**Background**

A builder of sheet-metal machinery wants an entry-level fiber laser cutting machine for small and medium metalworking shops. These shops cut mild and stainless steel in standard 1500 x 3000 mm sheets, load by crane or by hand, and have little floor space. They buy on price: the machine must be cheap for its class. The laser source, chiller, extractor and console stand beside it. The user provides a guarded, interlocked laser area, so the machine itself may be open.

**Goals**

- Cut anywhere on a 1500 x 3000 mm sheet, with at least 100 mm of height adjustment at the nozzle.
- Carry a full sheet of 20 mm steel, about 700 kg.
- Travel at 80 m/min in both sheet directions, with at least 0.7 g of acceleration.
- Return to a point within 0.05 mm.
- Draw fume down through the table at 0.35 m/s or more where it cuts.
- Let one person clear slag and small parts from one long side, and renew whatever the beam burns.

**Constraints**

- Volume: 200 machines a year.
- Floor space: 3.0 x 5.5 m, including all that moves while it cuts, but not the hoses. Height: 1.8 m at most.
- Loading height: 650 to 850 mm.
- Mass: 3000 kg at most, craned into place in one piece.
- Source: up to 3 kW. Its delivery fibre may not bend below 200 mm radius in motion, and ends in a plug 36 mm across that must pass every opening.
- Extractor: 3000 m³/h, through two 160 mm hoses at the rear.
- Supplies: 400 V three-phase, 8 kW at most without source and chiller; air at 0.6 MPa; cutting gas up to 2 MPa.
- Emergency stop to IEC 60204-1.
- Surroundings: hot spatter, metal dust, an ordinary concrete floor.

## Design

**What the brief asks of the structure**

The sheet is heavy and the cutting head is light. A full sheet weighs 6870 N; the head with its plate is about 7 kg. Speed, acceleration and repeatability therefore depend on what moves, and the fibre's 200 mm bend sets much of the outline.

**1. The sheet lies still**

Moving the sheet under a fixed beam needs about 6 m of length for a 3 m sheet, against 5.5 m allowed. It also means accelerating 700 kg, or 4800 N at 0.7 g. So the table is fixed. A gantry runs along it (Y), a carriage runs across the gantry (X), and the head moves up and down (Z). Travels are 3000, 1500 and 120 mm. The nozzle's stroke ends 10 mm below the tips of new slats.

**2. The bed's side members are also the fume ducts**

The bed is welded from S235 box tube. Two 200 x 200 x 8 side tubes carry the Y rails on top and fume inside, which saves separate ducting.

Drawing on the whole table would spread 3000 m³/h over about 4.8 m², or 0.17 m/s: too little. The space below is therefore split into three bays, each with two hoppers. Each hopper has two 114 mm ports behind a sliding damper, and only the bay being cut is open. Over the largest bay, 1.15 x 1.66 m, that gives 0.833 / 1.91 = 0.44 m/s before leakage.

The price is slow air in the side tubes: 0.42 m³/s through 184 x 184 mm is 12 m/s, so heavy dust may settle there. It could catch fire, so it must be sucked out through the ports and the spigots, at intervals found by test.

**3. A table made to be burnt**

Sixty-two loose 3 mm slats stand in four loose 6 mm combs, all of bare S235. Loose ridge guards cover the frame tubes that lie under the cutting area. All of these lift out.

The combs are the weakest link under the sheet. An inner comb carries about 0.8 N/mm over 1150 mm. With 70 mm of depth left under a slat's slot, that is about 30 MPa.

Slag slides down 45-degree hoppers into three carts on castors, which roll out to the left.

**4. Racks, with a motor at each end of the gantry**

A 40 mm ball screw of 3.6 m whirls near 500 rpm, but with 40 mm lead it would have to turn at 2000. Rack and pinion has no such limit. A 30-tooth, module 2 helical pinion moves 200 mm a turn; behind a 5:1 reducer, 2000 rpm gives 80 m/min.

One motor at one side would put 260 kg x 6.9 m/s² x 1.0 m = 1.8 kN m of yaw on blocks only 390 mm apart. So each side has its own drive.

| Axis | Needed at 0.7 g | Rated | Peak |
|---|---|---|---|
| Y | 304 kg with rotors: 2090 N | 2100 N | 5680 N |
| X | 67 kg with rotor: 460 N | 700 N | 2100 N |
| Z | 7 kg, lifted: 120 N, plus rotor and screw | 720 N | 2150 N |

The moving masses are estimates. On Y, friction has to come out of the peak force. So does part of the nearer drive's load when the carriage stands at one end: 170 kg x 6.9 = 1170 N, of 1050 rated. At peak, each Y reducer gives 2840 N x 31.8 mm = 90 N m, of its 100.

Z uses a 16 x 10 ball screw. A screw of that lead runs back under load, so its motor has a brake.

**5. An aluminium beam**

The beam is a 6061-T6 extrusion with 6 mm side walls, about 66 kg at 2230 mm. In steel the same section would weigh some 125 kg more and take another 870 N on Y. At mid-span the 47 kg carriage bends it about 0.01 mm at 0.7 g.

Aluminium grows more than the steel bed: about 0.21 mm over the 1830 mm between the Y rails for 10 K. Slots at the left end take up the rails' gauge at assembly, but once tightened they don't free this growth. That is a known trade-off. But it is four times the 0.05 mm allowed, so the controller must correct X by temperature sensors on the beam and the bed, which need not warm alike.

**6. The fibre sets the chains and the height**

Both drag chains bend at 200 mm, with the fibre on their neutral axis.

- The long chain runs in a tray on the right. At the rear buffers its loop stands 200 mm behind the body.
- The cross chain's loop is 440 mm high, but only 363 mm lie between its trough and the white carriage box. It therefore runs behind that box.
- Above the head the fibre arches over at 200 mm, with 9 mm left under the roof. This makes the machine 1.63 m high.
- The narrowest grommet on the way is 45 mm wide inside, so the plug passes. The cross chain is only 30 mm high inside, so its bars must open to lay the fibre in.

**7. Stopping**

The emergency stop inhibits the laser at once and brakes the axes under power; the safety relay cuts the drives 0.5 s later. From full speed the gantry needs 304 x 1.33 / 5680 = 0.07 s.

Past a limit switch, the Y drives take 5680 N x 45 mm = 255 J of the gantry's 270 J before it meets the buffers. Those can take 160 J if met with their whole face, but the seats' edges meet only the middle 20 mm. If both drives fail at full speed, the buffers alone aren't enough. Each must take 170 x 1.33² / 2 = 150 J, with the carriage at its end, so longer ones are needed, on stops to match, and strikers on the seats.

**Making it at 200 a year**

- **Frame:** sawn tube and laser-cut plate, welded and then stress-relieved whole. A casting would need patterns and add mass. Closed tubes get 5 mm vents for the furnace.
- **Rail and rack pads:** welded on 5 and 4 mm too high, then milled and tapped in one set-up, so the frame's warp doesn't reach the rails.
- **Covers, hoppers, trays:** laser-cut and folded sheet, which needs no tooling of its own. Steel on the bed and the gantry's ends; 5052 aluminium for the cross chain's trough and the carriage's box.
- **Beam and risers:** extruded, because 446 m of beam a year repays a die; the seats are then milled.
- **Seats, carriage and Z plates:** milled 6061-T6.
- **Bought:** rails, racks, reducers, servos, ball screw, cutting head, chains, bellows, cylinders and electrics.

**Assembly**

1. Weld, relieve, mill and paint the bed, then level it on eight feet.
2. Fit dampers, guards, table rim and combs. Lay in the slats that the gantry will cover.
3. Fit Y rails, racks and blocks, then the end seats with their drives. Set each mesh with its jack screw.
4. Lower the beam on to its dowels, square it and tighten it. Add the trough and the cross chain.
5. Fit the carriage, X drive, Z unit and head.
6. Fit bellows, covers, cabinet, tray and long chain. Draw in cables and fibre.
7. Lay in the other slats, roll in the carts, tune the drives and cut a test piece.

**Service**

The X motor comes out through the back of the white box, and Z is greased behind its door. The electrics lift out through the rear hatch.

**Check against the brief**

- Working area and height adjustment: met, 1500 x 3000 x 120 mm.
- 700 kg sheet: met, about 30 MPa in the combs. A dropped sheet is to be tested.
- 80 m/min: met. 0.7 g: met on X; on Y only with some peak force, so motor heating is to be tested.
- 0.05 mm repeatability: missed as the beam warms, until corrected; to be tested, warm and cold.
- Fume, 0.35 m/s: 0.44 m/s before leakage; to be tested.
- Clearing and renewal: met for slag, slats, combs and guards. The hoppers are welded in; whether the spread beam spares their 3 mm sheet is to be tested. Long offcuts can bridge the rear hoppers' 70 mm outlets, so these need steeper end walls.
- Floor space: met, 2.58 x 4.83 m with the chain at its rearmost and the carts in. A cart needs 1.8 m more on the left to roll out.
- Height: met, 1.63 m. Loading height: met, 750 mm.
- Mass: estimated at 2.5 to 2.7 t; to be weighed. Four lugs take the lift, with the gantry at the front and the slats above the lugs taken out. The gantry must be locked there, or it may roll and tip the load.
- Fibre: 200 mm in both chains, with no margin; the free arch at the head is to be tested. The plug passes, with the cross chain's bars open.
- Hoses: met, two spigots for 160 mm hose.
- Electrical supply: met at rated load; the motors are rated at 4.4 kW together.
- Air: met, with valves for 0.6 MPa. Gas: the solenoid valves take 2.5 MPa; the tube and the head must be rated for 2 MPa, and are to be tested at it. The oxygen's 1 MPa valve relies on a check valve. Should that leak, nitrogen could burst it, so it must withstand 2 MPa itself.
- Emergency stop: stop category 1; to be tested.
- Price: not costed.

**To do next**

The model that follows lacks all these changes, and all four hold up its release.

1. Draw the Y buffers, their stops and strikers, and the gantry's lock.
2. Choose gas parts by their ratings.
3. Add the sensors on beam and bed.
4. Redraw the rear hoppers.

design.py (build123d, millimetres) builds the pieces and their assembly, and ends with product, the parts list, where each made piece names the folder of its shop programs. Its other words: bodies: what moves as one, the first standing still; joins: how the copies of a body hold; joints: a tree, each at 0 in the pose drawn; holds_by: the pair that keeps a setting, or hand, or load; stops: copies that meet at the end of a range; couples: gears, screws, belts and cables; cables: drawn only; order: each copy with the way it comes from, and how far; show: about six seconds of the product at work; comes_out: pulls right out; slings: cloth or cord fast to two bodies; carries: the load of its use; yearly: how many are made in a year; spec: the ratings, loads, sizes and flows of such a product; drives: what moves each axis; tools: tool points with their payload; unit: two parts of one bought reducer or screw. Part 1 of 6:

FILE: design.py
"""Open-bed fiber laser cutter with a 1500 x 3000 table: bed, gantry (Y), carriage (X) and cutting head (Z).

x runs across the bed, y from the front panel to the rear, z up from the floor. Pieces that occur once are drawn about
the origin of their unit (bed, gantry or carriage), which lies on the floor under that unit's middle plane.
"""
import functools
import math

from build123d import *


# ---------------------------------------------------------------- sizes: body and covers
HALF, LENGTH, DECK = 1100, 4600, 750  # half width, length, height of ledges and slat tips
SKIN = 2  # sheet of the covers, and its inside bend radius
CORNER_R, CORNER_X, CORNER_Y = 100, 825, 490  # corner posts: radius, and where they end on front and side
NOTCH_Y, SIDE_TOP = (135, 225), 665  # the slope from a post's top down to the side panels
WINDOW_Y, WINDOW_Z = (228, 380), (327, 462)
SILL_Z, SILL_PROUD, SILL_T, SILL_IN, SILL_DEEP = (165, 200), 25, 3, 1062, 75
SKIRT_FOOT, SKIRT_PROUD, SKIRT_RETURN, FLANGE_T = 30, 21, 30, 4
RECESS, LEDGE_Z, LEDGE_DEEP, RETURN = 30, 700, 175, 40
ACCENT_STUD_D, SPACER_D = 20, 12
ACCENT_TOP, ACCENT_FOOT, ACCENT_Z = 470, 245, 470  # the white trapezoid: half widths, and its lower edge
PANEL_PITCH, PANEL_GAP, PANEL_SCREW_Y, PANEL_SCREW_Z = 1206, 1, 500, (250, 500)
PANEL_Y = [LENGTH / 2 + k * PANEL_PITCH for k in (-1, 0, 1)]
HATCH_X, HATCH_Y, HATCH_LAP = 700, (3480, 4120), 25
SEAL_T, PULL, PULL_X = 2, (50, 120, 28), 450  # the hatch's seal; width, length and depth of its two recessed pulls

# ---------------------------------------------------------------- sizes: bed frame and table
FRAME_X, FRAME_Y, FRAME_Z, FRAME_WALL = (860, 1060), (140, 4460), (400, 600), 8
POST, POST_X, POST_Y, POST_WALL, LOW_Z = 120, 1000, (220, 1470, 2720, 4380), 6, (170, 290)
FOOT_PLATE, FOOT_Z = 140, (30, 50)
BREATHER_D = 5  # vents each tube that the welds shut
CROSS, CROSS_Y = 100, (*POST_Y[:3], 3400)
BAYS = [(a + CROSS / 2, b - CROSS / 2) for a, b in zip(CROSS_Y, CROSS_Y[1:])]
SPINE, SPINE_Z, SPINE_WALL = 60, (400, 500), 4
PORT_D, PORT_Z, DUCT_Y, EXHAUST_D = 114, 512, 4340, 140  # the largest hole saw that cuts true
SPIGOT_X, SPIGOT_D, SPIGOT_WALL, SPIGOT_L = (-130, 130), 159, 4, 180  # each takes a 160 mm extraction hose
DAMPER_STROKE, DAMPER_HALF, DAMPER_H, DAMPER_T, DAMPER_TAB, DAMPER_PLAY = 125, 193, 126, 4, 70, 0.3
GUIDE_Y, GUIDE_D, GUIDE_HEAD, GUIDE_THREAD = (-10, 175), 10, (22, 3), 8  # the four shoulder screws between which a damper slides
CYLINDER_AT, CYLINDER_D, CYLINDER_L, CYLINDER_BORE, CYLINDER_CAP = (-54, -36, 44), 27, 193, 20, 20  # ISO 6432, from a damper's origin
NOSE_D, NOSE_L, ROD_D, ROD_OUT, ROD_THREAD, CYLINDER_BRACKET_T = 22, 20, 8, 44, 20, 6
END_PLATE_T, STUD_D, STUD_L = 6, 30, HALF - SKIN - FRAME_X[1]
LUG, LUG_Y, SILL_LUG_Y = (28, 40, 8), (250, 430), (700, 1350, 2100)
LIFT_Y, LIFT_T, LIFT_REACH, LIFT_Z, LIFT_EYE, LIFT_EYE_D = (1360, 2610), 20, 115, (450, 585), (80, 548), 26  # for 4.75 t shackles
HOPPER_TOP, HOPPER_DROP, HOPPER_FLANGE, HOPPER_T, HOPPER_FLOOR_X = 420, 250, 18, 3, 660
GUARD_T, GUARD_LAP, GUARD_X = 3, 18, 745
DRAWER, DRAWER_Y, DRAWER_TOP, DRAWER_LIP, DRAWER_OUT = (1280, 660, 134), (845, 2095, 3170), 159, 15, 1950
DRAWER_END_T, SHELF, SHELF_LIP = 4, 125, 30
CASTOR_AT, CASTOR_H, CASTOR_PLATE, CASTOR_HOLES, WHEEL_D, WHEEL_W, AXLE_D = (705, 270), 155, (100, 80, 3), (80, 60), 125, 32, 12
HANDLE_X, HANDLE_W, HANDLE_Z, HANDLE_D, HANDLE_WALL, HANDLE_R = 1010, 220, 110, 20, 2, 50
RUNNER_T, RUNNER_H, RUNNER_Y, RUNNER_FLARE = 4, 40, DRAWER[1] / 2 + DRAWER_LIP + 5, (110, 30)
MAGNET, MAGNET_STUD, MAGNET_Z, DRAWER_STOP = (20, 6), (4, 7), 140, (8, 50)
RIM, RIM_X, RIM_Y, RIM_TOP, RIM_WALL = 40, 840, (LEDGE_DEEP, 3395), 740, 4
COMB_X, COMB_T, COMB_TOP = (-660, -220, 220, 660), 6, 720
HOLDER_HALF, HOLDER_W, HOLDER_Z = 700, 40, (640, 648)
SLAT_T, SLAT_HALF, SLAT_H, SLAT_PITCH, SLATS, TOOTH_PITCH, TOOTH_H = 3, 795, 80, 50, 62, 40, 28
SLAT_Y = [sum(RIM_Y) / 2 + (k - (SLATS - 1) / 2) * SLAT_PITCH for k in range(SLATS)]
RACEWAY_X, RACEWAY_Y, RACEWAY_H = (795, 935), (1420, 4400), 45
BEARER, BEARER_WALL, BEARER_Y = 60, 4, (3540, 4060)
CABINET_X, CABINET_Y, CABINET_Z = 710, (3462, 4130), (LOW_Z[1], DECK - SKIN)
MOUNTING_Y, MOUNTING_X, MOUNTING_Z, MOUNTING_T = CABINET_Y[0] + RECESS, 620, (330, 670), 4

# ---------------------------------------------------------------- sizes: pose and travel
GANTRY_Y, CARRIAGE_X = 1385, 160  # the gantry's front face, the carriage's middle
Y_TRAVEL, X_TRAVEL, Z_TRAVEL = (395, 3395), (-750, 750), 120
# Past the end of travel: to the buffers, and to the edge of the limit switch's target. At 1333 mm/s the gantry and its rotors hold 270 J.
Y_OVERRUN, X_OVERRUN, TRIP = 50, 10, 5
TARGET = TRIP + 6.5  # to the middle of that target, the head of an M8 screw

# ---------------------------------------------------------------- sizes: guides and drives
# HG profile guides: rail width, height, pitch, screw, counterbore depth; block width, length, top, underside, hole square, screw, thread depth
GUIDES = {30: (28, 26, 80, 8, 12, 60, 98, 45, 6, 40, 8, 10), 25: (23, 22, 60, 6, 9, 48, 84, 40, 5.5, 35, 6, 8), 15: (15, 15, 60, 4, 5.5, 34, 61, 28, 4.5, 26, 4, 5)}
MODULE, TEETH, HELIX, RACK, RACK_PITCH, RACK_HOLE, BACKLASH = 2, 30, 19.53, 24, 125, 13, 0.2
RACK_TOOTH = 20 / 3  # from tooth to tooth along the rack
PINION_R = TEETH * RACK_TOOTH / (2 * math.pi)
RATIO, LEAD = 5, 10
DECK_T, RACK_DROP, PINION_HOLE = 20, 27, 84  # seat and carriage plates; the rack's seat under them
MOTOR_PLATE, CLAMP_AT, CLAMP_SLOT = (190, 120, 12), (80, 40), 6
REDUCER_PILOT, REDUCER_BOLTS, REDUCER_L, SHAFT_D, SHAFT_Z, KEY = 80, 100, 145, 22, (-58, -14), 6  # 90 frame
SERVO, SERVO_PILOT, SERVO_BOLTS, Y_SERVO_L, X_SERVO_L = 130, 110, 145, 175, 150  # 130 flange
JACK, JACK_Y, WASHER_D, PILOT_PLAY = (50, 16, 24), 70, 32, 0.03
STOP_L, STOP_H, STOP_FOOT, STOP_T, STOP_HOLES = 130, 75, 28, 20, (-95, -55)
BUFFER_D, BUFFER_L, BUFFER_M, BUFFER_STUD, BUFFER_Z, STRIKER = 40, 40, 8, 10, 55, (20, 40, 20)
OIL_HOLE, OIL_M, OIL_THREAD, VALVE_PITCH = 11, 6, 5, 24
OIL_PORT_Z, ELBOW = {30: 35, 25: 31}, (8, 12)  # a block's M6 port over the rail's seat; an elbow's mouth, ahead of the port and above it
SENSOR, SENSOR_L, SENSOR_GAP = 18, 36, 2
Y_RAIL_X, Y_RAIL_Z, Y_RAIL_L, Y_MIDDLE, Y_BLOCKS = 915, 625, 3680, 2170, (80, 470)
RAIL_PAD, RAIL_CHANNEL, RACK_PAD_X, RACK_PAD_H = (60, 2000, 30), (-GUIDES[30][0] / 2, GUIDES[30][0] / 2 + 2), (966, 996), 46
RAIL_BAR_H, RACK_BAR_H = 35, 50  # the pads as they are welded on: their stock covers the frame's warp
Y_RACK_X, Y_RACK_L, Y_RACK_MIDDLE, Y_DRIVE_Y, Y_SENSOR_X, Y_SENSOR_Y = 1000, 3250, 2285, 395, 957, (16, 534)

# ---------------------------------------------------------------- sizes: gantry
HOUSING_X, HOUSING_L, HOUSING_Z, FOOT_X, FOOT_TOP = (990, 1180), 550, (669, 1190), 845, 845
BLUE_Y, BLUE_Z, BLUE_DEEP, BLUE_STEP = (15, 535), (685, 1162), 15, (285, 1078)
DUCT_X, DUCT_SPAN, DUCT_Z, DUCT_R = (HOUSING_X[1], 1340), (400, 535), (645, 1040), 50
BLUE_X, BLUE_GAP = HOUSING_X[1] + BLUE_DEEP, 2
SEAT_X, SEAT_Z = (860, 1135), Y_RAIL_Z + GUIDES[30][7]
RISER_X, RISER_L, RISER_FLANGE, RISER_WEB = 1045, 140, 20, 10
BEAM_HALF, BEAM_Y, BEAM_Z, BEAM_WALL, BEAM_FLANGE = 1115, (45, 265), (850, 1070), 6, (30, 18)
BEAM_MID, BOLT_ROW, REAR_SEAT, VOID_R, SEAT_STOCK = sum(BEAM_Y) / 2, 125, 33, 5, 1
BEAM_STOCK, BEAM_SLOT = 3, 6  # covers the extrusion's bow and twist; the play of its left end, along the beam
X_RAIL_Y, X_RAIL_Z, X_RAIL_L, X_BLOCK_X, X_RACK_Y, X_RACK_L, X_SENSOR = (62, 248), 1085, 1920, 92, 123, 1750, (120, 206)
BEAM_END_T, STRIP_Z, STRIP_T = 4, (BEAM_Z[0], 878), 3
TROUGH_HALF, TROUGH_Y, TROUGH_SLOT, ARM_X, ARM = 960, (305, 705), 10, (-700, 0, 700), (40, 505, 15)
GLIDE = 0.5  # the bellows' folds glide on the side tubes, and on the beam's two strips
Y_BELLOWS, Y_BELLOWS_X, X_BELLOWS_Y, X_BELLOWS_Z = (220, FRAME_Z[1] + GLIDE, 735), 960, (10, 300), (STRIP_Z[1] + GLIDE, 1165)
PLEAT, BELLOWS_FRAME, BELLOWS_LUG, CLOTH = 18, 6, 12, 2

# ---------------------------------------------------------------- sizes: carriage and Z unit
BOX_HALF, BOX_Y, BOX_Z, OVERHANG, BOX_WINDOW = 142, (-90, 515), (850, 1625), (300, 1215), ((372, 440), (1438, 1476))
DOOR_Y, DOOR_BEVEL, DOOR_Z, CAP_Z, HINGE_Z = -195, 27, (850, 1462), 1468, (952, 1359)
LIGHT_W, LIGHT_Z = 22, (943, 1363)
CATCH, SERVICE_HALF, SERVICE_Z, SERVICE_LAP = (14, 20, 46), 130, (1390, 1605), 25  # the door's catch, the cover in the box's back
CARRIAGE_Y, CARRIAGE_Z = (2, 300), X_RAIL_Z + GUIDES[25][7]
Z_BASE_HALF, Z_BASE_Y, Z_BASE_Z, CHANNEL_HALF, CHANNEL_Y = 100, (-28, 2), (850, 1300), 40, -12
GUSSET_X, GUSSET_T = 91, 12
Z_RAIL_X, Z_RAIL_Z, Z_RAIL_L, Z_BLOCK_Z, Z_SENSOR_X, Z_TARGET_Z = 60, 1040, 340, (1030, 1150), 89, 1075
Z_PLATE_HALF, Z_PLATE_Y, Z_PLATE_T, Z_PLATE_Z = 98, Z_BASE_Y[0] - GUIDES[15][7], 12, (930, 1190)
SCREW_Y, SCREW_D, NUT_D, NUT_Z, NUT_HOUSING = -35, 16, 28, 1150, (52, 42, 40)
FIXED_Z, FLOATING_Z, SUPPORT, SUPPORT_BORE, CAP_T = (1190, 1216), (940, 960), (76, 42), 22, 6
FIXED_SEAT, FLOATING_SEAT, SLEEVE_D, SLEEVE_L = (28, 15.7), (26, 9), 17, 8  # a seat's bore and depth
BEARING_W, Z_BUFFER, Z_BUFFER_BORE = 8, (34, 15), 15.5
BEARING_Z = FIXED_Z[1] - FIXED_SEAT[1]
STACK_Z = BEARING_Z + 2 * BEARING_W  # the thrust pair stands proud of its seat, so that the cap clamps it
Z_MOUNT_T, Z_SERVO, Z_SERVO_PILOT, Z_SERVO_BOLTS, Z_SERVO_L, COUPLING_Z = 12, 60, 50, 70, 140, (1257, 1297)  # 60 flange
HEAD_Y, NOZZLE_Z, HEAD_TOP = -120, DECK - 10 + Z_TRAVEL, 1270  # the stroke ends 10 below the tips of new slats
BOARD, BOARD_HOLES, SPACER_L = (100, 70, 1.6), (90, 60), 8

# ---------------------------------------------------------------- sizes: chains and tray
TRAY_X, TRAY_Y, TRAY_Z, TRAY_LIP = (1192, 1382), (1650, LENGTH), (350, 440), 14
CASE_Y, CASE_Z, CASE_R, STOP_BUTTON, KEY_SWITCH = (1200, 1650), (333, 447), 40, (1275, 385), (1168, 395)
FIBRE_R = 200  # the least bend radius of the 3 kW source's delivery fibre in motion
CHAIN_R, CHAIN_END = FIBRE_R, 60
Y_CHAIN, Y_CHAIN_X, Y_CHAIN_FIXED, Y_CHAIN_LOOP = (125, 55, 80), 1287, 1750, 3570  # width, height, pitch
Y_CHAIN_MOVING = (690, 603)  # its moving bracket passes 100 above the blue case, the gap for a hand of ISO 13854
X_CHAIN, X_CHAIN_Y, X_CHAIN_FIXED, X_CHAIN_LOOP, X_CHAIN_MOVING = (110, 40, 62), 615, -60, -450, -110  # it passes behind the left housing
LANE, CASE_ENTRY, DUCT_ENTRY, BOX_ENTRY = 13, (1290, 372), (490, 955), (84, 1339)  # cables lie this far apart; where they pass side panel, duct and box
CASE_HOLE, DUCT_HOLE, BOX_HOLE, HOLE_R = (110, 56), (50, 100), (96, 76), 8  # each is lined by a grommet
STRAP_T, TRAY_ARM_T, DUCT_BACK_T, HANGER_T, CHAIN_ARM_T = 8, 4, 4, 6, 4
CHAIN_ARM_X, CHAIN_ARM_H = (X_CHAIN_MOVING - CHAIN_END / 2, -20), 70  # its flange on the white box's back
CHAIN_ARM_HOLES = (-125, 58), (-35, 58), (-60, 22), (-35, 22)  # across and below the arm; a driver passes the chain's bracket
TOW_X, TOW_Y, DUCT_BACK_FLANGE, DUCT_BACK_Z = (SEAT_X[1], SEAT_X[1] + 50), (420, 520), 32, 660

# ---------------------------------------------------------------- sizes: cabinet and services
# Places across the machine; width, height and depth. Gas, oil, air and water stay outside the cabinet.
CABINET_UNITS = {
    "Circuit breaker": ([-370], (54, 85, 75)), "Mains filter": ([-295], (50, 220, 85)), "Contactor": ([-220], (45, 85, 95)),
    "Power supply": ([-140], (63, 125, 115)), "Safety relay": ([-65], (45, 100, 115)), "Motion controller": ([40], (120, 190, 60)),
    "Z servo drive": ([200], (45, 170, 150)), "X servo drive": ([310], (55, 170, 175)), "Y servo drive": ([420, 530], (80, 170, 180)),
}
UNITS = {**CABINET_UNITS, "Oil pump": ([-400], (120, 200, 130)), "Gas valve block": ([420], (140, 120, 80)), "Valve terminal": ([0], (70, 200, 60))}
UNIT_Z, UNIT_TAB, PANEL_UNIT_Z, VALVES_Y = 500, 16, {"Oil pump": 370, "Gas valve block": 560}, 4385
SUPPLY_AT, SERVICE_AT, MAIN_SWITCH_AT, VENT_AT = (600, 650), (-730, 365), (450, 620), (-450, 330)  # on the rear panel, as seen from behind
FAN_AT, FILTER_AT, FAN_HOLE, FAN_FLANGE, SIDE_ENTRY = (-350, 420), (300, 640), 124, 6, (3900, 365)  # on the cabinet's back, as seen from behind, and on its right side
ENTRY_WAYS, ENTRY_PITCH, ENTRY_T = (6, 3), 20, 15
ENTRY_L, ENTRY_H = (count * ENTRY_PITCH for count in ENTRY_WAYS)  # the window behind a split frame passes the fibre's plug

# ---------------------------------------------------------------- frames and directions
UP, DOWN, RIGHT, LEFT, BACK, FRONT = (0, 0, 1), (0, 0, -1), (1, 0, 0), (-1, 0, 0), (0, 1, 0), (0, -1, 0)
HERE, TURNED = Location(), Rot(0, 0, 180)
REAR = Pos(0, LENGTH, 0) * TURNED  # takes a piece of the front to the rear
GANTRY, CARRIAGE = Pos(0, GANTRY_Y, 0), Pos(CARRIAGE_X, GANTRY_Y, 0)
FAR_END = Pos(0, HOUSING_L, 0) * TURNED  # takes a piece of the gantry's right end to its left end
INWARD = Plane(origin=(0, 0, 0), x_dir=LEFT, z_dir=BACK).location  # stands a pan up with its flanges toward the rear
OUTWARD = Plane(origin=(0, 0, 0), x_dir=BACK, z_dir=RIGHT).location  # and with its flanges toward the right
SIGNS = (1, -1)
PITCHES = {3: 0.5, 4: 0.7, 5: 0.8, 6: 1, 8: 1.25, 10: 1.5, 20: 2.5}
CLEARANCES = {3: 3.4, 4: 4.5, 5: 5.5, 6: 6.6, 8: 9, 10: 11}
COUNTERBORES = {3: 6.5, 4: 8, 5: 10, 6: 11, 8: 15}
CUT = Mode.SUBTRACT


def around(middle, size):
    return middle - size / 2, middle + size / 2


def grid(us, vs, ws):
    return [(u, v, w) for u in us for v in vs for w in ws]


def row(middle, length, pitch):
    """The places of a rail's or rack's screws."""
    count = round(length / pitch)
    return [middle + (k - (count - 1) / 2) * pitch for k in range(count)]


def square(across_corners):
    """The two coordinates of four screws on a bolt circle."""
    return around(0, across_corners / math.sqrt(2))


def facing(point, way):
    return Plane(origin=point, z_dir=way).location


class Screws:
    """A set of like screws: where their heads bear, and which way the heads face."""

    def __init__(self, standard, m, length, way, points):
        self.standard, self.m, self.length = standard, m, length
        self.seats = [(Vector(p), Vector(way)) for p in points]

    def on_seats(self, seats):
        other = Screws(self.standard, self.m, self.length, UP, [])
        other.seats = seats
        return other

    def __add__(self, other):
        return self.on_seats(self.seats + other.seats)

    def at(self, *frames):
        return self.on_seats([((f * Pos(p)).position, (f * Pos(w)).position - f.position) for f in frames for p, w in self.seats])

    def mirrored(self, x=-1, y=1):
        return self.on_seats([(Vector(x * p.X, y * p.Y, p.Z), Vector(x * w.X, y * w.Y, w.Z)) for p, w in self.seats])

    def both(self):
        """On the right side, then on the left."""
        return self + self.mirrored()

    def places(self, depth=0):
        return [facing(p - w * depth, w) for p, w in self.seats]

    def threads(self, start, end):
        return [{"male": False, "d": self.m, "pitch": PITCHES[self.m], "from": tuple(p - w * start), "to": tuple(p - w * end)} for p, w in self.seats]


cap, button, bolt = (functools.partial(Screws, standard) for standard in ("ISO4762", "ISO7380", "ISO4017"))


# ---------------------------------------------------------------- features, for use inside BuildPart
def block(x, y, z, mode=Mode.ADD):
    with Locations((sum(x) / 2, sum(y) / 2, sum(z) / 2)):
        Box(abs(x[1] - x[0]), abs(y[1] - y[0]), abs(z[1] - z[0]), mode=mode)


def rods(places, d, span, mode=Mode.ADD):
    """Cylinders along the z of each place."""
    with Locations(*[(p if isinstance(p, Location) else Pos(*p)) * Pos(0, 0, sum(span) / 2) for p in places]):
        Cylinder(d / 2, abs(span[1] - span[0]), mode=mode)


def rod(d, span, mode=Mode.ADD):
    rods([HERE], d, span, mode)


def outline(corners):
    """A sketch through corners (u, v), or (u, v, radius) where they are rounded."""
    with BuildSketch() as sketch:
        Polygon(*[c[:2] for c in corners], align=None)
        for radius in {c[2] for c in corners if len(c) > 2}:
            fillet([sketch.vertices().sort_by_distance((*c[:2], 0))[0] for c in corners if c[2:] == (radius,)], radius)
    return sketch.sketch


def oblong(u, v, radius=0):
    return outline([(a, b, radius) if radius else (a, b) for a, b in ((u[0], v[0]), (u[1], v[0]), (u[1], v[1]), (u[0], v[1]))])


def folded(corners, t=SKIN, radius=None):
    """The section of a folded sheet. The metal lies left of the line through corners; a third number is that bend's inside radius."""
    points = [Vector(*c[:2]) for c in corners]
    ways = [(b - a).normalized() for a, b in zip(points, points[1:])]
    lefts = [Vector(-w.Y, w.X) for w in ways]
    near, far = [tuple(corners[0])], [tuple(points[0] + lefts[0] * t)[:2]]
    for k in range(1, len(points) - 1):
        inside = corners[k][2] if len(corners[k]) > 2 else radius or t
        turns_left = ways[k - 1].cross(ways[k]).Z > 0
        behind = points[k] + (lefts[k - 1] + lefts[k]) * (t / (1 + lefts[k - 1].dot(lefts[k])))
        near.append((*corners[k][:2], inside + t * turns_left))
        far.append((behind.X, behind.Y, inside + t * (not turns_left)))
    return outline([*near, tuple(corners[-1]), tuple(points[-1] + lefts[-1] * t)[:2], *far[::-1]])


def prism(sketch, axis, span, mode=Mode.ADD):
    """Extrudes a sketch of (y, z), (x, z) or (x, y) along the third axis."""
    plane, way = {"x": (Plane.YZ, RIGHT), "y": (Plane.XZ, BACK), "z": (Plane.XY, UP)}[axis]
    return extrude(Pos(Vector(way) * min(span)) * (plane.location * sketch), abs(span[1] - span[0]), dir=way, mode=mode)


def turned(profile, mode=Mode.ADD):
    """Revolves corners (radius, z) about z."""
    revolve(Plane.XZ.location * outline(profile), Axis.Z, mode=mode)


def tube(axis, u, v, span, wall):
    """Cold-formed rectangular tube."""
    prism(oblong(u, v, 1.5 * wall), axis, span)
    prism(oblong((u[0] + wall, u[1] - wall), (v[0] + wall, v[1] - wall), 0.5 * wall), axis, span, CUT)


def pan(corners, heights, t=SKIN):
    """A sheet on z = 0 within corners (anticlockwise), with a flange of its height, or none, on the edge after each corner."""
    points = [Vector(*c) for c in corners]
    ways = [(b - a).normalized() for a, b in zip(points, points[1:] + points[:1])]
    lefts, insets = [Vector(-w.Y, w.X) for w in ways], [2 * t * bool(h) for h in heights]
    floor = [p + (ways[k - 1] * insets[k] - ways[k] * insets[k - 1]) / ways[k - 1].dot(lefts[k]) for k, p in enumerate(points)]
    with BuildPart() as part:
        prism(outline([(p.X, p.Y) for p in floor]), "z", (0, t))
        for k, height in enumerate(heights):
            if height:
                start, end = floor[k] + ways[k] * (t / 2), floor[(k + 1) % len(floor)] - ways[k] * (t / 2)
                section = Plane(origin=start, x_dir=-lefts[k], z_dir=-ways[k]).location * folded([(-t, 0), (2 * t, 0), (2 * t, height)], t)
                extrude(section, (end - start).length, dir=ways[k])
    return part.part


def clear(screws, d=None):
    rods(screws.places(), d or CLEARANCES[screws.m], (0, -screws.length - 2), CUT)


def sink(screws):
    """Clearance holes with counterbores."""
    clear(screws)
    rods(screws.places(), COUNTERBORES[screws.m], (0, 2 * screws.m), CUT)


def tap(screws, beyond=8):
    """Tapped through."""
    rods(screws.places(), screws.m, (0, -screws.length - beyond), CUT)


def tap_blind(screws):
    """Tapped two pitches past the screw's tip, and drilled two further."""
    r, pitch = screws.m / 2, PITCHES[screws.m]
    thread, core = screws.length + 2 * pitch, r - pitch / 2
    with BuildPart() as hole:
        turned([(0, 0), (r, 0), (r, -thread), (core, -thread), (core, -thread - 2 * pitch), (0, -thread - 2 * pitch - 0.6 * core)])
    add([place * hole.part for place in screws.places()], mode=CUT)


def clinch_holes(screws):
    clear(screws, CLINCH_NUTS[screws.m][0])


def lead_in(d, z, way=1, size=0.5):
    """The chamfer at the mouth of a bore about z."""
    turned([(0, z), (d / 2 + size, z), (d / 2, z - way * size), (0, z - way * size)], CUT)


# ---------------------------------------------------------------- places of the guides and drives
DECK_TOP = {"y": SEAT_Z + DECK_T, "x": CARRIAGE_Z + DECK_T}
Y_RACK_Z, X_RACK_Z = SEAT_Z - RACK_DROP, CARRIAGE_Z - RACK_DROP
RACK_Z = -(RACK_DROP + DECK_T + MOTOR_PLATE[2])  # the rack's seat, from the reducer's flange
# A drive has its origin in the reducer's flange, with the rack toward -y; a rack on its pitch line, with the teeth toward +y.
Y_DRIVE = Pos(Y_RACK_X + PINION_R, Y_DRIVE_Y, Y_RACK_Z - RACK_Z) * Rot(0, 0, -90)
X_DRIVE = Pos(0, X_RACK_Y + PINION_R, X_RACK_Z - RACK_Z)
DRIVES = {"y right": GANTRY * Y_DRIVE, "y left": GANTRY * Pos(-Y_RACK_X - PINION_R, Y_DRIVE_Y, Y_RACK_Z - RACK_Z) * Rot(0, 0, 90), "x": CARRIAGE * X_DRIVE}
Y_RACKS = [Pos(s * Y_RACK_X, Y_RACK_MIDDLE, Y_RACK_Z) * Rot(0, 0, -90 * s) for s in SIGNS]
X_RACK = Pos(0, X_RACK_Y, X_RACK_Z)
RACKS = dict(zip(DRIVES, [*Y_RACKS, GANTRY * X_RACK]))
# Rails and blocks run along their own x, on z = 0.
Y_RAILS = [Pos(s * Y_RAIL_X, Y_MIDDLE, Y_RAIL_Z) * Rot(0, 0, 90) for s in SIGNS]
Y_BLOCK_PLACES = [Pos(s * Y_RAIL_X, y, Y_RAIL_Z) * Rot(0, 0, 90) for s in SIGNS for y in Y_BLOCKS]
X_RAILS = [Pos(0, y, X_RAIL_Z) for y in X_RAIL_Y]
X_BLOCK_PLACES = [Pos(s * X_BLOCK_X, y, X_RAIL_Z) for y in X_RAIL_Y for s in SIGNS]
UPRIGHT = Plane(origin=(0, 0, 0), x_dir=UP, z_dir=FRONT).location
Z_RAILS = [Pos(s * Z_RAIL_X, Z_BASE_Y[0], Z_RAIL_Z) * UPRIGHT for s in SIGNS]
Z_BLOCK_PLACES = [Pos(s * Z_RAIL_X, Z_BASE_Y[0], z) * UPRIGHT for s in SIGNS for z in Z_BLOCK_Z]
# A stop has its origin at the foot of its face, which looks toward +y.
Y_STOP_Y = (Y_TRAVEL[0] - Y_OVERRUN - BUFFER_L, Y_TRAVEL[1] + HOUSING_L + Y_OVERRUN + BUFFER_L)
Y_STOPS = [Pos(s * Y_RAIL_X, y, Y_RAIL_Z) * Rot(0, 0, turn) for s in SIGNS for y, turn in zip(Y_STOP_Y, (0, 180))]
X_STOP_Y = BEAM_MID + 20
X_STOPS = [Pos(s * (X_TRAVEL[1] + BOX_HALF + X_OVERRUN + BUFFER_L), X_STOP_Y, BEAM_Z[1]) * Rot(0, 0, 90 * s) for s in SIGNS]
# A limit switch has its origin on its seat, under its sensing spot; its lead leaves toward +y.
Y_SENSORS = [Pos(Y_SENSOR_X, y, SEAT_Z) * Rot(0, 0, turn) * Rot(0, 180, 0) for y, turn in zip(Y_SENSOR_Y, (0, 180))]
X_SENSORS = [Pos(s * X_SENSOR[0], X_SENSOR[1], CARRIAGE_Z) * Rot(0, 0, 90 * s) * Rot(0, 180, 0) for s in SIGNS]
Z_SENSORS = [Pos(Z_SENSOR_X, Z_BASE_Y[0], z) * Rot(90, 0, turn) for z, turn in ((Z_TARGET_Z + TARGET, 0), (Z_TARGET_Z - Z_TRAVEL - TARGET, 180))]
X_LEAD_HOLES = [(s * 42, 286, CARRIAGE_Z) for s in SIGNS]  # the switches' leads come up here
Y_LEAD_HOLES = [(Y_SENSOR_X, y, SEAT_Z) for y in (100, 430)]
# An oil elbow has its origin in the port of a block's inner end, and stands off toward +x. Its tube comes down through the seat or the carriage plate.
Y_ELBOWS, X_ELBOWS = ([place * Rot(0, 0, turn) * Pos(GUIDES[size][6] / 2, 0, OIL_PORT_Z[size]) for place, turn in zip(places, 2 * turns)]
                      for size, places, turns in ((30, Y_BLOCK_PLACES, (0, 180)), (25, X_BLOCK_PLACES, (180, 0))))
Y_OIL_MOUTHS, X_OIL_MOUTHS = ([(place * Pos(ELBOW[0], 0, ELBOW[1])).position for place in places] for places in (Y_ELBOWS[:2], X_ELBOWS[2::-2]))  # right side
Y_DRIPS, X_DRIPS = (cap(OIL_M, DECK_T, UP, [point]) for point in ((Y_RACK_X, 515, DECK_TOP["y"]), (112, X_RACK_Y, DECK_TOP["x"])))  # tapped ways over the racks' teeth
# An oil manifold has its origin in its seat, with its valves toward -z.
MANIFOLD_AT = Pos(FOOT_X + SKIN, HOUSING_L / 2, 785)
X_MANIFOLDS = [Plane(origin=(s * (GUSSET_X + GUSSET_T / 2), 50, 1215), x_dir=(s, 0, 0), z_dir=FRONT).location for s in SIGNS]
SPINDLE = Pos(0, SCREW_Y, 0)  # the ball screw's axis
BOARDS = {"gantry": Plane(origin=(BEAM_HALF + BEAM_END_T, BEAM_MID, 960), x_dir=BACK, z_dir=RIGHT).location, "carriage": Pos(-50, 400, OVERHANG[1] + SKIN)}
HINGES = [Pos(-BOX_HALF - 5, BOX_Y[0] - 1, z) for z in HINGE_Z]
CATCH_PLACES = {part: Pos(BOX_HALF - SKIN, BOX_Y[0] + s * CATCH[1] / 2, sum(HINGE_Z) / 2) for part, s in zip(("catch", "keeper"), SIGNS)}
REAR_FACE = Plane(origin=(0, RECESS, 0), x_dir=RIGHT, z_dir=FRONT).location  # the outside of an end panel, before it is turned to the rear
BEHIND, CABINET_BACK = REAR * REAR_FACE, Pos(0, CABINET_Y[1], 0) * INWARD
ENTRIES = {"supply": BEHIND * Pos(*SUPPLY_AT, 0), "service": BEHIND * Pos(*SERVICE_AT, 0),
           "back": CABINET_BACK * Pos(*SUPPLY_AT, 0), "side": Pos(CABINET_X, *SIDE_ENTRY) * OUTWARD}
FAN_PLACES = [CABINET_BACK * Pos(*at, -SKIN - FAN_FLANGE) for at in (FAN_AT, FILTER_AT)]  # inside the wall: their mats are changed through the hatch
UNIT_PLACES = {**{name: [Pos(x, MOUNTING_Y + MOUNTING_T, UNIT_Z) for x in xs] for name, (xs, _) in CABINET_UNITS.items()},
               **{name: [Pos(*UNITS[name][0], LENGTH - RECESS, z)] for name, z in PANEL_UNIT_Z.items()}, "Valve terminal": [Pos(0, VALVES_Y, FRAME_Z[1]) * OUTWARD]}
HATCH_Z = (DECK + SEAL_T, DECK + SEAL_T + SKIN)
PULLS = [Pos(s * PULL_X, sum(HATCH_Y) / 2, HATCH_Z[1]) for s in SIGNS]
# A damper has its origin on a side tube's inner wall, between its two ports; the table lies toward -x, and it opens toward +y.
CELLS = [(s, *bay) for bay in BAYS for s in SIGNS]
DAMPERS = [Pos(s * FRAME_X[0], (a + b - s * DAMPER_STROKE) / 2, PORT_Z) * Rot(0, 0, 90 - 90 * s) for s, a, b in CELLS]
CYLINDER = facing(CYLINDER_AT, BACK)
# A drawer has its origin under the middle of its floor, a castor in the top of its plate.
DRAWER_Z = DRAWER_TOP - DRAWER[2]
CASTORS = [Pos(CASTOR_AT[0], s * CASTOR_AT[1], CASTOR_H - DRAWER_Z) for s in SIGNS]
DRAWER_REACH = DRAWER[0] / 2 + SHELF + DRAWER_END_T

# ---------------------------------------------------------------- screws
# Those of the gantry, the carriage and all that turns are set with medium thread-locking compound. Sheet of 2 mm has clinch nuts.
CLINCH_NUTS = {3: (4.2, 6.3, 1.5), 4: (5.4, 7.9, 2)}  # hole, body, height


def rail_screws(size, length, screw):
    _, height, pitch, m, sunk = GUIDES[size][:5]
    return cap(m, screw, UP, grid(row(0, length, pitch), [0], [height - sunk]))


def block_screws(size, grip, screw):
    top, _, holes, m = GUIDES[size][7:11]
    return cap(m, screw, UP, grid(around(0, holes), around(0, holes), [top + grip]))


def rack_screws(length):
    return cap(6, 30, UP, grid(row(0, length, RACK_PITCH), [-RACK_HOLE], [RACK - 7]))


# guides and drives, each in its own frame
Y_RAIL_SCREWS, X_RAIL_SCREWS, Z_RAIL_SCREWS = rail_screws(30, Y_RAIL_L, 25), rail_screws(25, X_RAIL_L, 25), rail_screws(15, Z_RAIL_L, 20)
Y_BLOCK_SCREWS, X_BLOCK_SCREWS, Z_BLOCK_SCREWS = block_screws(30, DECK_T - 8.5, 20), block_screws(25, DECK_T - 7, 20), block_screws(15, Z_PLATE_T - 4.5, 12)
REDUCER_SCREWS = cap(6, 16, DOWN, grid(square(REDUCER_BOLTS), square(REDUCER_BOLTS), [6.5 - MOTOR_PLATE[2]]))
SERVO_SCREWS = cap(8, 25, UP, grid(square(SERVO_BOLTS), square(SERVO_BOLTS), [REDUCER_L + 12]))
CLAMP_SCREWS = cap(8, 30, UP, grid(around(0, 2 * CLAMP_AT[0]), around(0, 2 * CLAMP_AT[1]), [1.6]))
PINION_SCREW = cap(8, 20, DOWN, [(0, 0, RACK_Z - 4)])
JACK_BLOCK_SCREWS = cap(6, 40, UP, grid(around(0, JACK[0] - 18), [JACK_Y + JACK[1] / 2], [JACK[2] - MOTOR_PLATE[2]]))
JACK_SCREW = bolt(6, 35, BACK, [(0, MOTOR_PLATE[1] / 2 + 35, 1 - MOTOR_PLATE[2] / 2)])
STOP_SCREWS = cap(8, 40, UP, grid([0], STOP_HOLES, [STOP_FOOT]))
SENSOR_SCREWS = cap(3, 20, UP, grid(around(0, 10.5), [SENSOR], [SENSOR - 4]))
BOARD_SCREWS = cap(3, 16, UP, grid(around(0, BOARD_HOLES[0]), around(0, BOARD_HOLES[1]), [SPACER_L + BOARD[2]]))
HINGE_SCREWS = {leaf: button(4, 10, LEFT, grid([1], [y], around(0, 22))) for leaf, y in (("fixed", 14), ("moving", -14))}
CATCH_SCREWS = button(4, 10, RIGHT, grid([SKIN], [0], around(0, 32)))


def manifold_screws(wall, length):
    return button(4, length, LEFT, grid([-wall], around(0, 90), [0]))


# bed, right side and front end
Y_TARGETS = bolt(8, 55, UP, grid([Y_SENSOR_X], (Y_TRAVEL[0] + Y_SENSOR_Y[0] - TARGET, Y_TRAVEL[1] + Y_SENSOR_Y[1] + TARGET), [SEAT_Z - SENSOR - SENSOR_GAP - 5.3]))
TABLE_SCREWS = cap(6, 16, UP, grid([RIM_X - RIM - 30], CROSS_Y[1:3], [FRAME_Z[1] + LUG[2]]))
PANEL_SCREWS = button(6, 16, RIGHT, grid([HALF], around(0, 2 * PANEL_SCREW_Y), PANEL_SCREW_Z))
STUD_SCREW = button(6, 16, UP, [(0, 0, STUD_L + SKIN)])
LUG_X = FRAME_X[1] + 18
CORNER_SCREWS = cap(6, 20, UP, grid([LUG_X], LUG_Y, [SILL_Z[1] + FLANGE_T]))
SILL_SCREWS = button(6, 12, UP, grid([LUG_X], SILL_LUG_Y, [SILL_Z[1]]))
SKIRT_SCREW = button(4, 8, UP, [(CORNER_X + 75, 50, SILL_Z[1])])
PANEL_FOOT_SCREWS = button(4, 12, DOWN, grid((-600, 0, 600), [RECESS + 24], [SILL_Z[1] - SILL_T - SKIN]))
PANEL_END_SCREWS = button(4, 8, LEFT, grid([CORNER_X - SKIN], [RECESS + 24], (260, 450, 640)))
ACCENT_SCREWS = button(6, 12, BACK, grid(around(0, 400), [RECESS + SKIN], [600]))
DECK_Y = (RIM_Y[1], LENGTH - LEDGE_DEEP)
LEDGE_SCREW_X, LEDGE_SCREW_Z = (-760, 0, 760), 720
LEDGE_SCREWS = cap(4, 45, BACK, grid(LEDGE_SCREW_X, [RIM_Y[0] + RIM], [LEDGE_SCREW_Z]))
DECK_SCREWS = button(4, 8, FRONT, grid(LEDGE_SCREW_X, [DECK_Y[1] - SKIN], [LEDGE_SCREW_Z]))
HATCH_SCREWS = button(4, 10, UP, grid([k * (HATCH_X - 12) / 2 for k in range(-2, 3)], (HATCH_Y[0] + 12, HATCH_Y[1] - 12), [HATCH_Z[1]]))
PULL_SCREWS = button(4, 8, UP, grid([0], around(0, PULL[1] + 24), [SKIN]))
CABINET_SCREWS = button(6, 10, UP, grid(around(0, 1280), BEARER_Y, [CABINET_Z[0] + SKIN]))
MOUNTING_SCREWS = button(6, 12, BACK, grid(around(0, 2 * MOUNTING_X - 50), [MOUNTING_Y + MOUNTING_T], around(UNIT_Z, 260)))
EARTH_SCREWS = {"cabinet": button(6, 12, BACK, [(MOUNTING_X + 40, MOUNTING_Y + SKIN, UNIT_Z)]),
                "frame": button(6, 12, BACK, [(FRAME_X[0] - 60, CROSS_Y[3] + CROSS / 2 + STUD_L + SKIN, UNIT_Z)])}
# Each plate round the mains has an earth lead on a screw of its own: where the head bears, the way that it faces, and the sheet.
BONDS = {piece: (button(4, 10, way, [point]), sheet) for piece, point, way, sheet in (
    ("Mounting plate", (450, MOUNTING_Y, 650), FRONT, MOUNTING_T), ("Rear panel", (-330, LENGTH - RECESS, 660), BACK, SKIN), ("Hatch", (620, 3560, HATCH_Z[1]), UP, SKIN))}
GUIDE_L = DAMPER_T + 2 * DAMPER_PLAY
GUIDE_SCREWS = cap(6, GUIDE_THREAD, LEFT, grid([0], GUIDE_Y, (-(DAMPER_H + GUIDE_D) / 2, (DAMPER_H + GUIDE_D) / 2 + DAMPER_PLAY)))
CASTOR_SCREWS = cap(6, 8, DOWN, grid(around(0, CASTOR_HOLES[0]), around(0, CASTOR_HOLES[1]), [-CASTOR_PLATE[2]]))
MAGNET_SEAT = cap(*MAGNET_STUD, LEFT, [(DRAWER_REACH + MAGNET[1], 0, MAGNET_Z)])
BRACKET_Y = [PANEL_Y[1] - PANEL_SCREW_Y, PANEL_Y[2] - PANEL_SCREW_Y, PANEL_Y[2] + PANEL_SCREW_Y]
BRACKET_SCREWS = button(6, 20, RIGHT, grid([HALF + STRAP_T], [0], PANEL_SCREW_Z))
TRAY_SCREWS = button(6, 16, UP, grid(around(Y_CHAIN_X, 146), [0], [TRAY_Z[0] + SKIN]))
CASE_SCREWS = button(4, 8, LEFT, grid([HALF - SKIN], (CASE_Y[0] + 190, CASE_Y[1] - 100), around(sum(CASE_Z) / 2, 60)))
LID_SCREWS = button(4, 8, UP, grid([HALF + 16], (CASE_Y[0] + 40, CASE_Y[1] - 40), [CASE_Z[1]]))
ENTRY_SCREWS = button(4, 20, UP, grid(around(0, ENTRY_L + 30), around(0, ENTRY_H), [ENTRY_T]))
MAIN_SWITCH_SCREWS = button(4, 12, UP, grid(around(MAIN_SWITCH_AT[0], 54), around(MAIN_SWITCH_AT[1], 54), [6]))
FAN_SCREWS = button(4, 12, DOWN, grid(around(0, 136), around(0, 136), [0]))


def unit_screws(height):
    return button(4, 8, BACK, grid([0], [3], around(0, height + UNIT_TAB)))


def screws_of(*names):
    return functools.reduce(Screws.__add__, [unit_screws(UNITS[name][1][1]).at(*UNIT_PLACES[name]) for name in names])


# gantry, right end
BELLOWS_SCREW_X, BELLOWS_SCREW_Z = around(Y_BELLOWS_X, 120), Y_BELLOWS[2] + BELLOWS_LUG / 2
BED_BELLOWS_SCREWS = button(4, 12, BACK, grid(BELLOWS_SCREW_X, [FRAME_Y[0] + BELLOWS_FRAME], [BELLOWS_SCREW_Z]))
FACE_BELLOWS_SCREWS = button(4, 12, FRONT, grid(BELLOWS_SCREW_X, [-BELLOWS_FRAME], [BELLOWS_SCREW_Z]))
FACE_SEAT_SCREWS = button(5, 12, FRONT, grid(around(Y_BELLOWS_X, 150), [0], [SEAT_Z + DECK_T / 2]))
FACE_FOOT_SCREWS = button(4, 8, FRONT, grid([FOOT_X + 20], [0], (762, 823)))
MANIFOLD_SCREWS = manifold_screws(SKIN, 12).at(MANIFOLD_AT)
RISER_SCREWS = cap(8, 25, DOWN, grid(around(RISER_X, 100), around(BEAM_MID, 2 * BOLT_ROW), [SEAT_Z + 8.5]))
BEAM_SCREWS = cap(8, 35, UP, grid(around(RISER_X, 80), around(BEAM_MID, 2 * BOLT_ROW), [BEAM_Z[0] + BEAM_FLANGE[1] + 1.6]))
DOWEL_AT, DOWEL_D, DOWEL_L, DOWEL_PLAY = (RISER_X, BEAM_MID - BOLT_ROW, BEAM_Z[0]), 8, 30, 0.02
BEAM_END_SCREWS = cap(6, 16, RIGHT, grid([BEAM_HALF + BEAM_END_T], X_RAIL_Y, [BEAM_Z[1] + 2]) + grid([BEAM_HALF + BEAM_END_T], around(BEAM_MID, 2 * BOLT_ROW), [BEAM_Z[0] + BEAM_FLANGE[1] / 2]))
LUG_SCREW_Y, LUG_SCREW_Z = around(BEAM_MID, 200), X_BELLOWS_Z[1] + BELLOWS_LUG / 2
END_BELLOWS_SCREWS = button(4, 12, LEFT, grid([BEAM_HALF - BELLOWS_FRAME], LUG_SCREW_Y, [LUG_SCREW_Z]))
BLUE_SCREWS = {side: button(4, 20, RIGHT, grid([BLUE_X], around(HOUSING_L / 2, 200), [707]) + grid([BLUE_X], ys, [z]))
               for side, ys, z in (("right", (35, 170, 515), 1142), ("left", (45, 505), 1058))}
DUCT_SCREWS = button(5, 8, BACK, grid([TOW_X[1] + 20], [DUCT_SPAN[1]], (720, 1000)))
HANGER_X = TOW_X[1] + DUCT_BACK_T
HANGER_SCREWS = cap(8, 80, RIGHT, grid([HANGER_X + HANGER_T], around(sum(TOW_Y) / 2, 70), [SEAT_Z + DECK_T / 2]))
STRIP_SCREWS = button(4, 12, FRONT, grid((-900, -450, 0, 450, 900), [BEAM_Y[0] - BEAM_FLANGE[0] - STRIP_T], [BEAM_Z[0] + BEAM_FLANGE[1] / 2]))
X_TARGETS = bolt(8, 45, UP, grid([s * (X_TRAVEL[1] + X_SENSOR[0] + TARGET) for s in SIGNS], [X_SENSOR[1]], [CARRIAGE_Z - SENSOR - SENSOR_GAP - 5.3]))
ARM_SCREWS = cap(6, 30, UP, grid(around(0, 20), [BEAM_MID + BOLT_ROW], [BEAM_Z[0] + BEAM_FLANGE[1]]))
TROUGH_SCREWS = button(6, 12, UP, grid([0], around(sum(TROUGH_Y) / 2, 350), [BEAM_Z[0] + SKIN]))
ARMS = [Pos(x, 0, 0) for x in ARM_X]
BEAM_ENDS = [HERE, Pos(0, 2 * BEAM_MID, 0) * TURNED]
Y_CHAIN_SCREWS = {"bed": cap(6, 20, DOWN, grid(around(Y_CHAIN_X, Y_CHAIN[0] - 14), [Y_CHAIN_FIXED + CHAIN_END / 2 - 12], [TRAY_Z[0]])),
                  "gantry": cap(6, 20, UP, grid(around(Y_CHAIN_X, Y_CHAIN[0] - 14), [Y_CHAIN_MOVING[0] + CHAIN_END / 2], [Y_CHAIN_MOVING[1] + HANGER_T]))}
X_CHAIN_TOP = BEAM_Z[0] + SKIN + X_CHAIN[1] + 2 * CHAIN_R
X_CHAIN_SCREWS = {"gantry": cap(6, 20, DOWN, grid([X_CHAIN_FIXED - CHAIN_END / 2], around(X_CHAIN_Y, X_CHAIN[0] - 14), [BEAM_Z[0]])),
                  "carriage": cap(6, 20, UP, grid([X_CHAIN_MOVING], around(X_CHAIN_Y, X_CHAIN[0] - 14), [X_CHAIN_TOP + CHAIN_ARM_T]))}

# carriage
CHAIN_ARM_SCREWS = button(4, 10, BACK, [(x, BOX_Y[1] + CHAIN_ARM_T, X_CHAIN_TOP - down) for x, down in CHAIN_ARM_HOLES])

Z_BASE_SCREWS = cap(8, 25, FRONT, grid(around(0, 44), [CHANNEL_Y + 8.5], [CARRIAGE_Z + DECK_T / 2]))
STRIKER_SCREWS = cap(6, 30, DOWN, grid([BOX_HALF - STRIKER[0] / 2], around(X_STOP_Y, STRIKER[1] / 2), [CARRIAGE_Z - STRIKER[2]]))
SPATTER_SCREWS = button(4, 10, DOWN, grid(around(0, 160), [sum(Z_BASE_Y) / 2], [Z_BASE_Z[0] - SKIN]))
GUSSET_FOOT_SCREWS = cap(6, 25, DOWN, grid([GUSSET_X], (20, 62), [CARRIAGE_Z + 6.5]))
GUSSET_FACE_SCREWS = cap(6, 35, FRONT, grid([GUSSET_X], [Z_BASE_Y[0] + 6.5], (1215, 1265)))
BOX_SCREWS = button(5, 16, RIGHT, grid([BOX_HALF], (100, 210), [CARRIAGE_Z + DECK_T / 2]))
BOX_STAY_SCREW = cap(5, 55, RIGHT, [(BOX_HALF, 30, 1286)])
BOX_BELLOWS_SCREWS = button(4, 12, RIGHT, grid([BOX_HALF + BELLOWS_FRAME], LUG_SCREW_Y, [LUG_SCREW_Z]))
CAP_SCREWS = button(4, 8, UP, grid(around(0, 160), [BOX_Y[0] + 20], [BOX_Z[1]]))
SERVICE_SCREWS = button(4, 8, BACK, grid(around(0, 2 * SERVICE_HALF - 24), [BOX_Y[1] + SKIN], (SERVICE_Z[0] + 12, sum(SERVICE_Z) / 2, SERVICE_Z[1] - 12)))
X_MANIFOLD_SCREWS = manifold_screws(GUSSET_T, 20).at(*X_MANIFOLDS)
SUPPORT_FRONT = CHANNEL_Y - SUPPORT[1]
FIXED_SCREWS = cap(6, 45, FRONT, grid(around(0, 58), [SUPPORT_FRONT + 8], [sum(FIXED_Z) / 2]))
FLOATING_SCREWS = cap(6, 45, FRONT, grid(around(0, 58), [SUPPORT_FRONT + 8], [sum(FLOATING_Z) / 2]))
BEARING_CAP_SCREWS = cap(4, 14, UP, grid(around(0, 36), around(SCREW_Y + 1, 26), [STACK_Z + CAP_T]))
NUT_SCREWS = cap(5, 20, UP, grid(square(38), around(SCREW_Y, 38 / math.sqrt(2)), [NUT_Z + 10]))
NUT_HOUSING_SCREWS = cap(5, 16, FRONT, grid(around(0, 41), [Z_PLATE_Y - Z_PLATE_T + 5.5], around(NUT_Z - NUT_HOUSING[2] / 2, 24)))
Z_MOUNT_SCREWS = cap(6, 25, UP, grid((-70, -50, 50, 70), [sum(Z_BASE_Y) / 2], [Z_BASE_Z[1] + Z_MOUNT_T]))
Z_SERVO_SCREWS = cap(5, 16, UP, grid(square(Z_SERVO_BOLTS), square(Z_SERVO_BOLTS), [6]))
Z_SERVO_PLACE = SPINDLE * Pos(0, 0, Z_BASE_Z[1] + Z_MOUNT_T)
HEAD_SCREWS = cap(6, 20, FRONT, grid(around(0, 104), [Z_PLATE_Y - Z_PLATE_T - 8], (980, 1095)))
Z_TARGET = cap(8, 12, BACK, [(Z_SENSOR_X, Z_PLATE_Y, Z_TARGET_Z)])


def front_and_rear(screws):
    """On both faces of a gantry housing."""
    return screws + screws.mirrored(1, -1).at(Pos(0, HOUSING_L, 0))


def other_hand(shape):
    with BuildPart() as part:
        add(shape)
        mirror(about=Plane.YZ, mode=Mode.REPLACE)
    return part.part


# ================================================================ bed frame: one weldment
# The welded frame is stress-relieved; then the pads' tops, the four seats of rails and racks and their threads are cut in one set-up.
def breather(point, wall, way=UP):
    rods([facing(point, way)], BREATHER_D, (0, 2 * wall), CUT)


def side_tube(s):
    """It carries the track, and is the fume duct of its side. Its dust is sucked out through the ports and the spigots."""
    dampers = DAMPERS[SIGNS.index(s)::2]
    with BuildPart() as part:
        tube("y", sorted(s * x for x in FRAME_X), FRAME_Z, FRAME_Y, FRAME_WALL)
        rods([damper * facing((0, y, 0), RIGHT) for damper in dampers for y in around(0, 2 * DAMPER_STROKE)], PORT_D, (0, 2 * FRAME_WALL), CUT)
        rods([facing((s * FRAME_X[0], DUCT_Y, sum(FRAME_Z) / 2), (s, 0, 0))], EXHAUST_D, (0, 2 * FRAME_WALL), CUT)
        tap(GUIDE_SCREWS.at(*dampers), 2)
        if s > 0:
            tap(Y_TARGETS)
    return part.part


def make_right_side_tube():
    return side_tube(1)


def make_left_side_tube():
    return side_tube(-1)


def make_post():
    with BuildPart() as part:
        tube("z", around(0, POST), around(0, POST), (0, FRAME_Z[0] - FOOT_Z[1]), POST_WALL)
        breather((0, POST / 2, (LOW_Z[1] + FRAME_Z[0]) / 2 - FOOT_Z[1]), POST_WALL, FRONT)
    return part.part


def make_foot_plate():
    with BuildPart() as part:
        prism(oblong(around(0, FOOT_PLATE), around(0, FOOT_PLATE), 10), "z", (0, FOOT_Z[1] - FOOT_Z[0]))
        Hole(20 / 2)  # M20, for the levelling foot
    return part.part


def low_tube(length):
    with BuildPart() as part:
        tube("y", around(0, POST), around(0, POST), around(0, length), POST_WALL)
        breather((0, 0, -POST / 2), POST_WALL)
    return part.part


def make_low_tube():
    return low_tube(POST_Y[1] - POST_Y[0] - POST)


def make_long_low_tube():
    return low_tube(POST_Y[3] - POST_Y[2] - POST)


def make_low_cross_tube():
    return low_tube(2 * POST_X - POST)


def make_end_tube():
    with BuildPart() as part:
        tube("x", around(0, CROSS), FRAME_Z, around(0, 2 * FRAME_X[0]), POST_WALL)
        breather((0, 0, FRAME_Z[0]), POST_WALL)
    return part.part


def make_cross_tube():
    with BuildPart() as part:
        add(make_end_tube())
        tap(TABLE_SCREWS.both().at(Pos(0, -CROSS_Y[1], 0)))
    return part.part


def make_cross_duct():
    with BuildPart() as part:
        side = FRAME_X[1] - FRAME_X[0]
        tube("x", around(0, side), FRAME_Z, around(0, 2 * FRAME_X[0]), FRAME_WALL)
        rods([facing((x, side / 2, sum(FRAME_Z) / 2), FRONT) for x in SPIGOT_X], EXHAUST_D, (0, 2 * FRAME_WALL), CUT)
        tap(screws_of("Valve terminal").at(Pos(0, -DUCT_Y, 0)))
    return part.part


def make_spigot():
    with BuildPart() as part:
        rod(SPIGOT_D, (0, SPIGOT_L))
        Hole(SPIGOT_D / 2 - SPIGOT_WALL)
    return part.part


def spine(bay):
    with BuildPart() as part:
        tube("y", around(0, SPINE), SPINE_Z, around(0, bay[1] - bay[0]), SPINE_WALL)
        breather((0, 0, SPINE_Z[0]), SPINE_WALL)
    return part.part


def make_spine():
    return spine(BAYS[0])


def make_short_spine():
    return spine(BAYS[2])


def make_tube_end_plate():
    """Shuts a side tube and anchors a bellows."""
    with BuildPart() as part:
        prism(oblong(around(0, FRAME_X[1] - FRAME_X[0]), (FRAME_Z[0], Y_BELLOWS[2] + BELLOWS_LUG), 6), "y", around(0, END_PLATE_T))
        tap(BED_BELLOWS_SCREWS.at(Pos(-Y_BELLOWS_X, END_PLATE_T / 2 - FRAME_Y[0], 0)))
    return part.part


def make_rail_pad():
    """Two of them lie end to end under each rail; the rail stands against the inner wall of the channel."""
    width, length, height = RAIL_PAD
    with BuildPart() as part:
        block(around(0, width), around(0, length), (0, height))
        block(RAIL_CHANNEL, around(0, length), (Y_RAIL_Z - FRAME_Z[1], height), CUT)
        screws = rail_screws(30, length, Y_RAIL_SCREWS.length)
        stop_y = Y_STOP_Y[0] + STOP_HOLES[1] - (Y_MIDDLE - length / 2)  # a stop's inner screw stands between two of the rail's pitch
        screws += cap(screws.m, screws.length, UP, grid((stop_y, -stop_y), [0], [screws.seats[0][0].Z]))
        tap_blind(screws.at(Pos(0, 0, Y_RAIL_Z - FRAME_Z[1]) * Rot(0, 0, 90)))
    return part.part
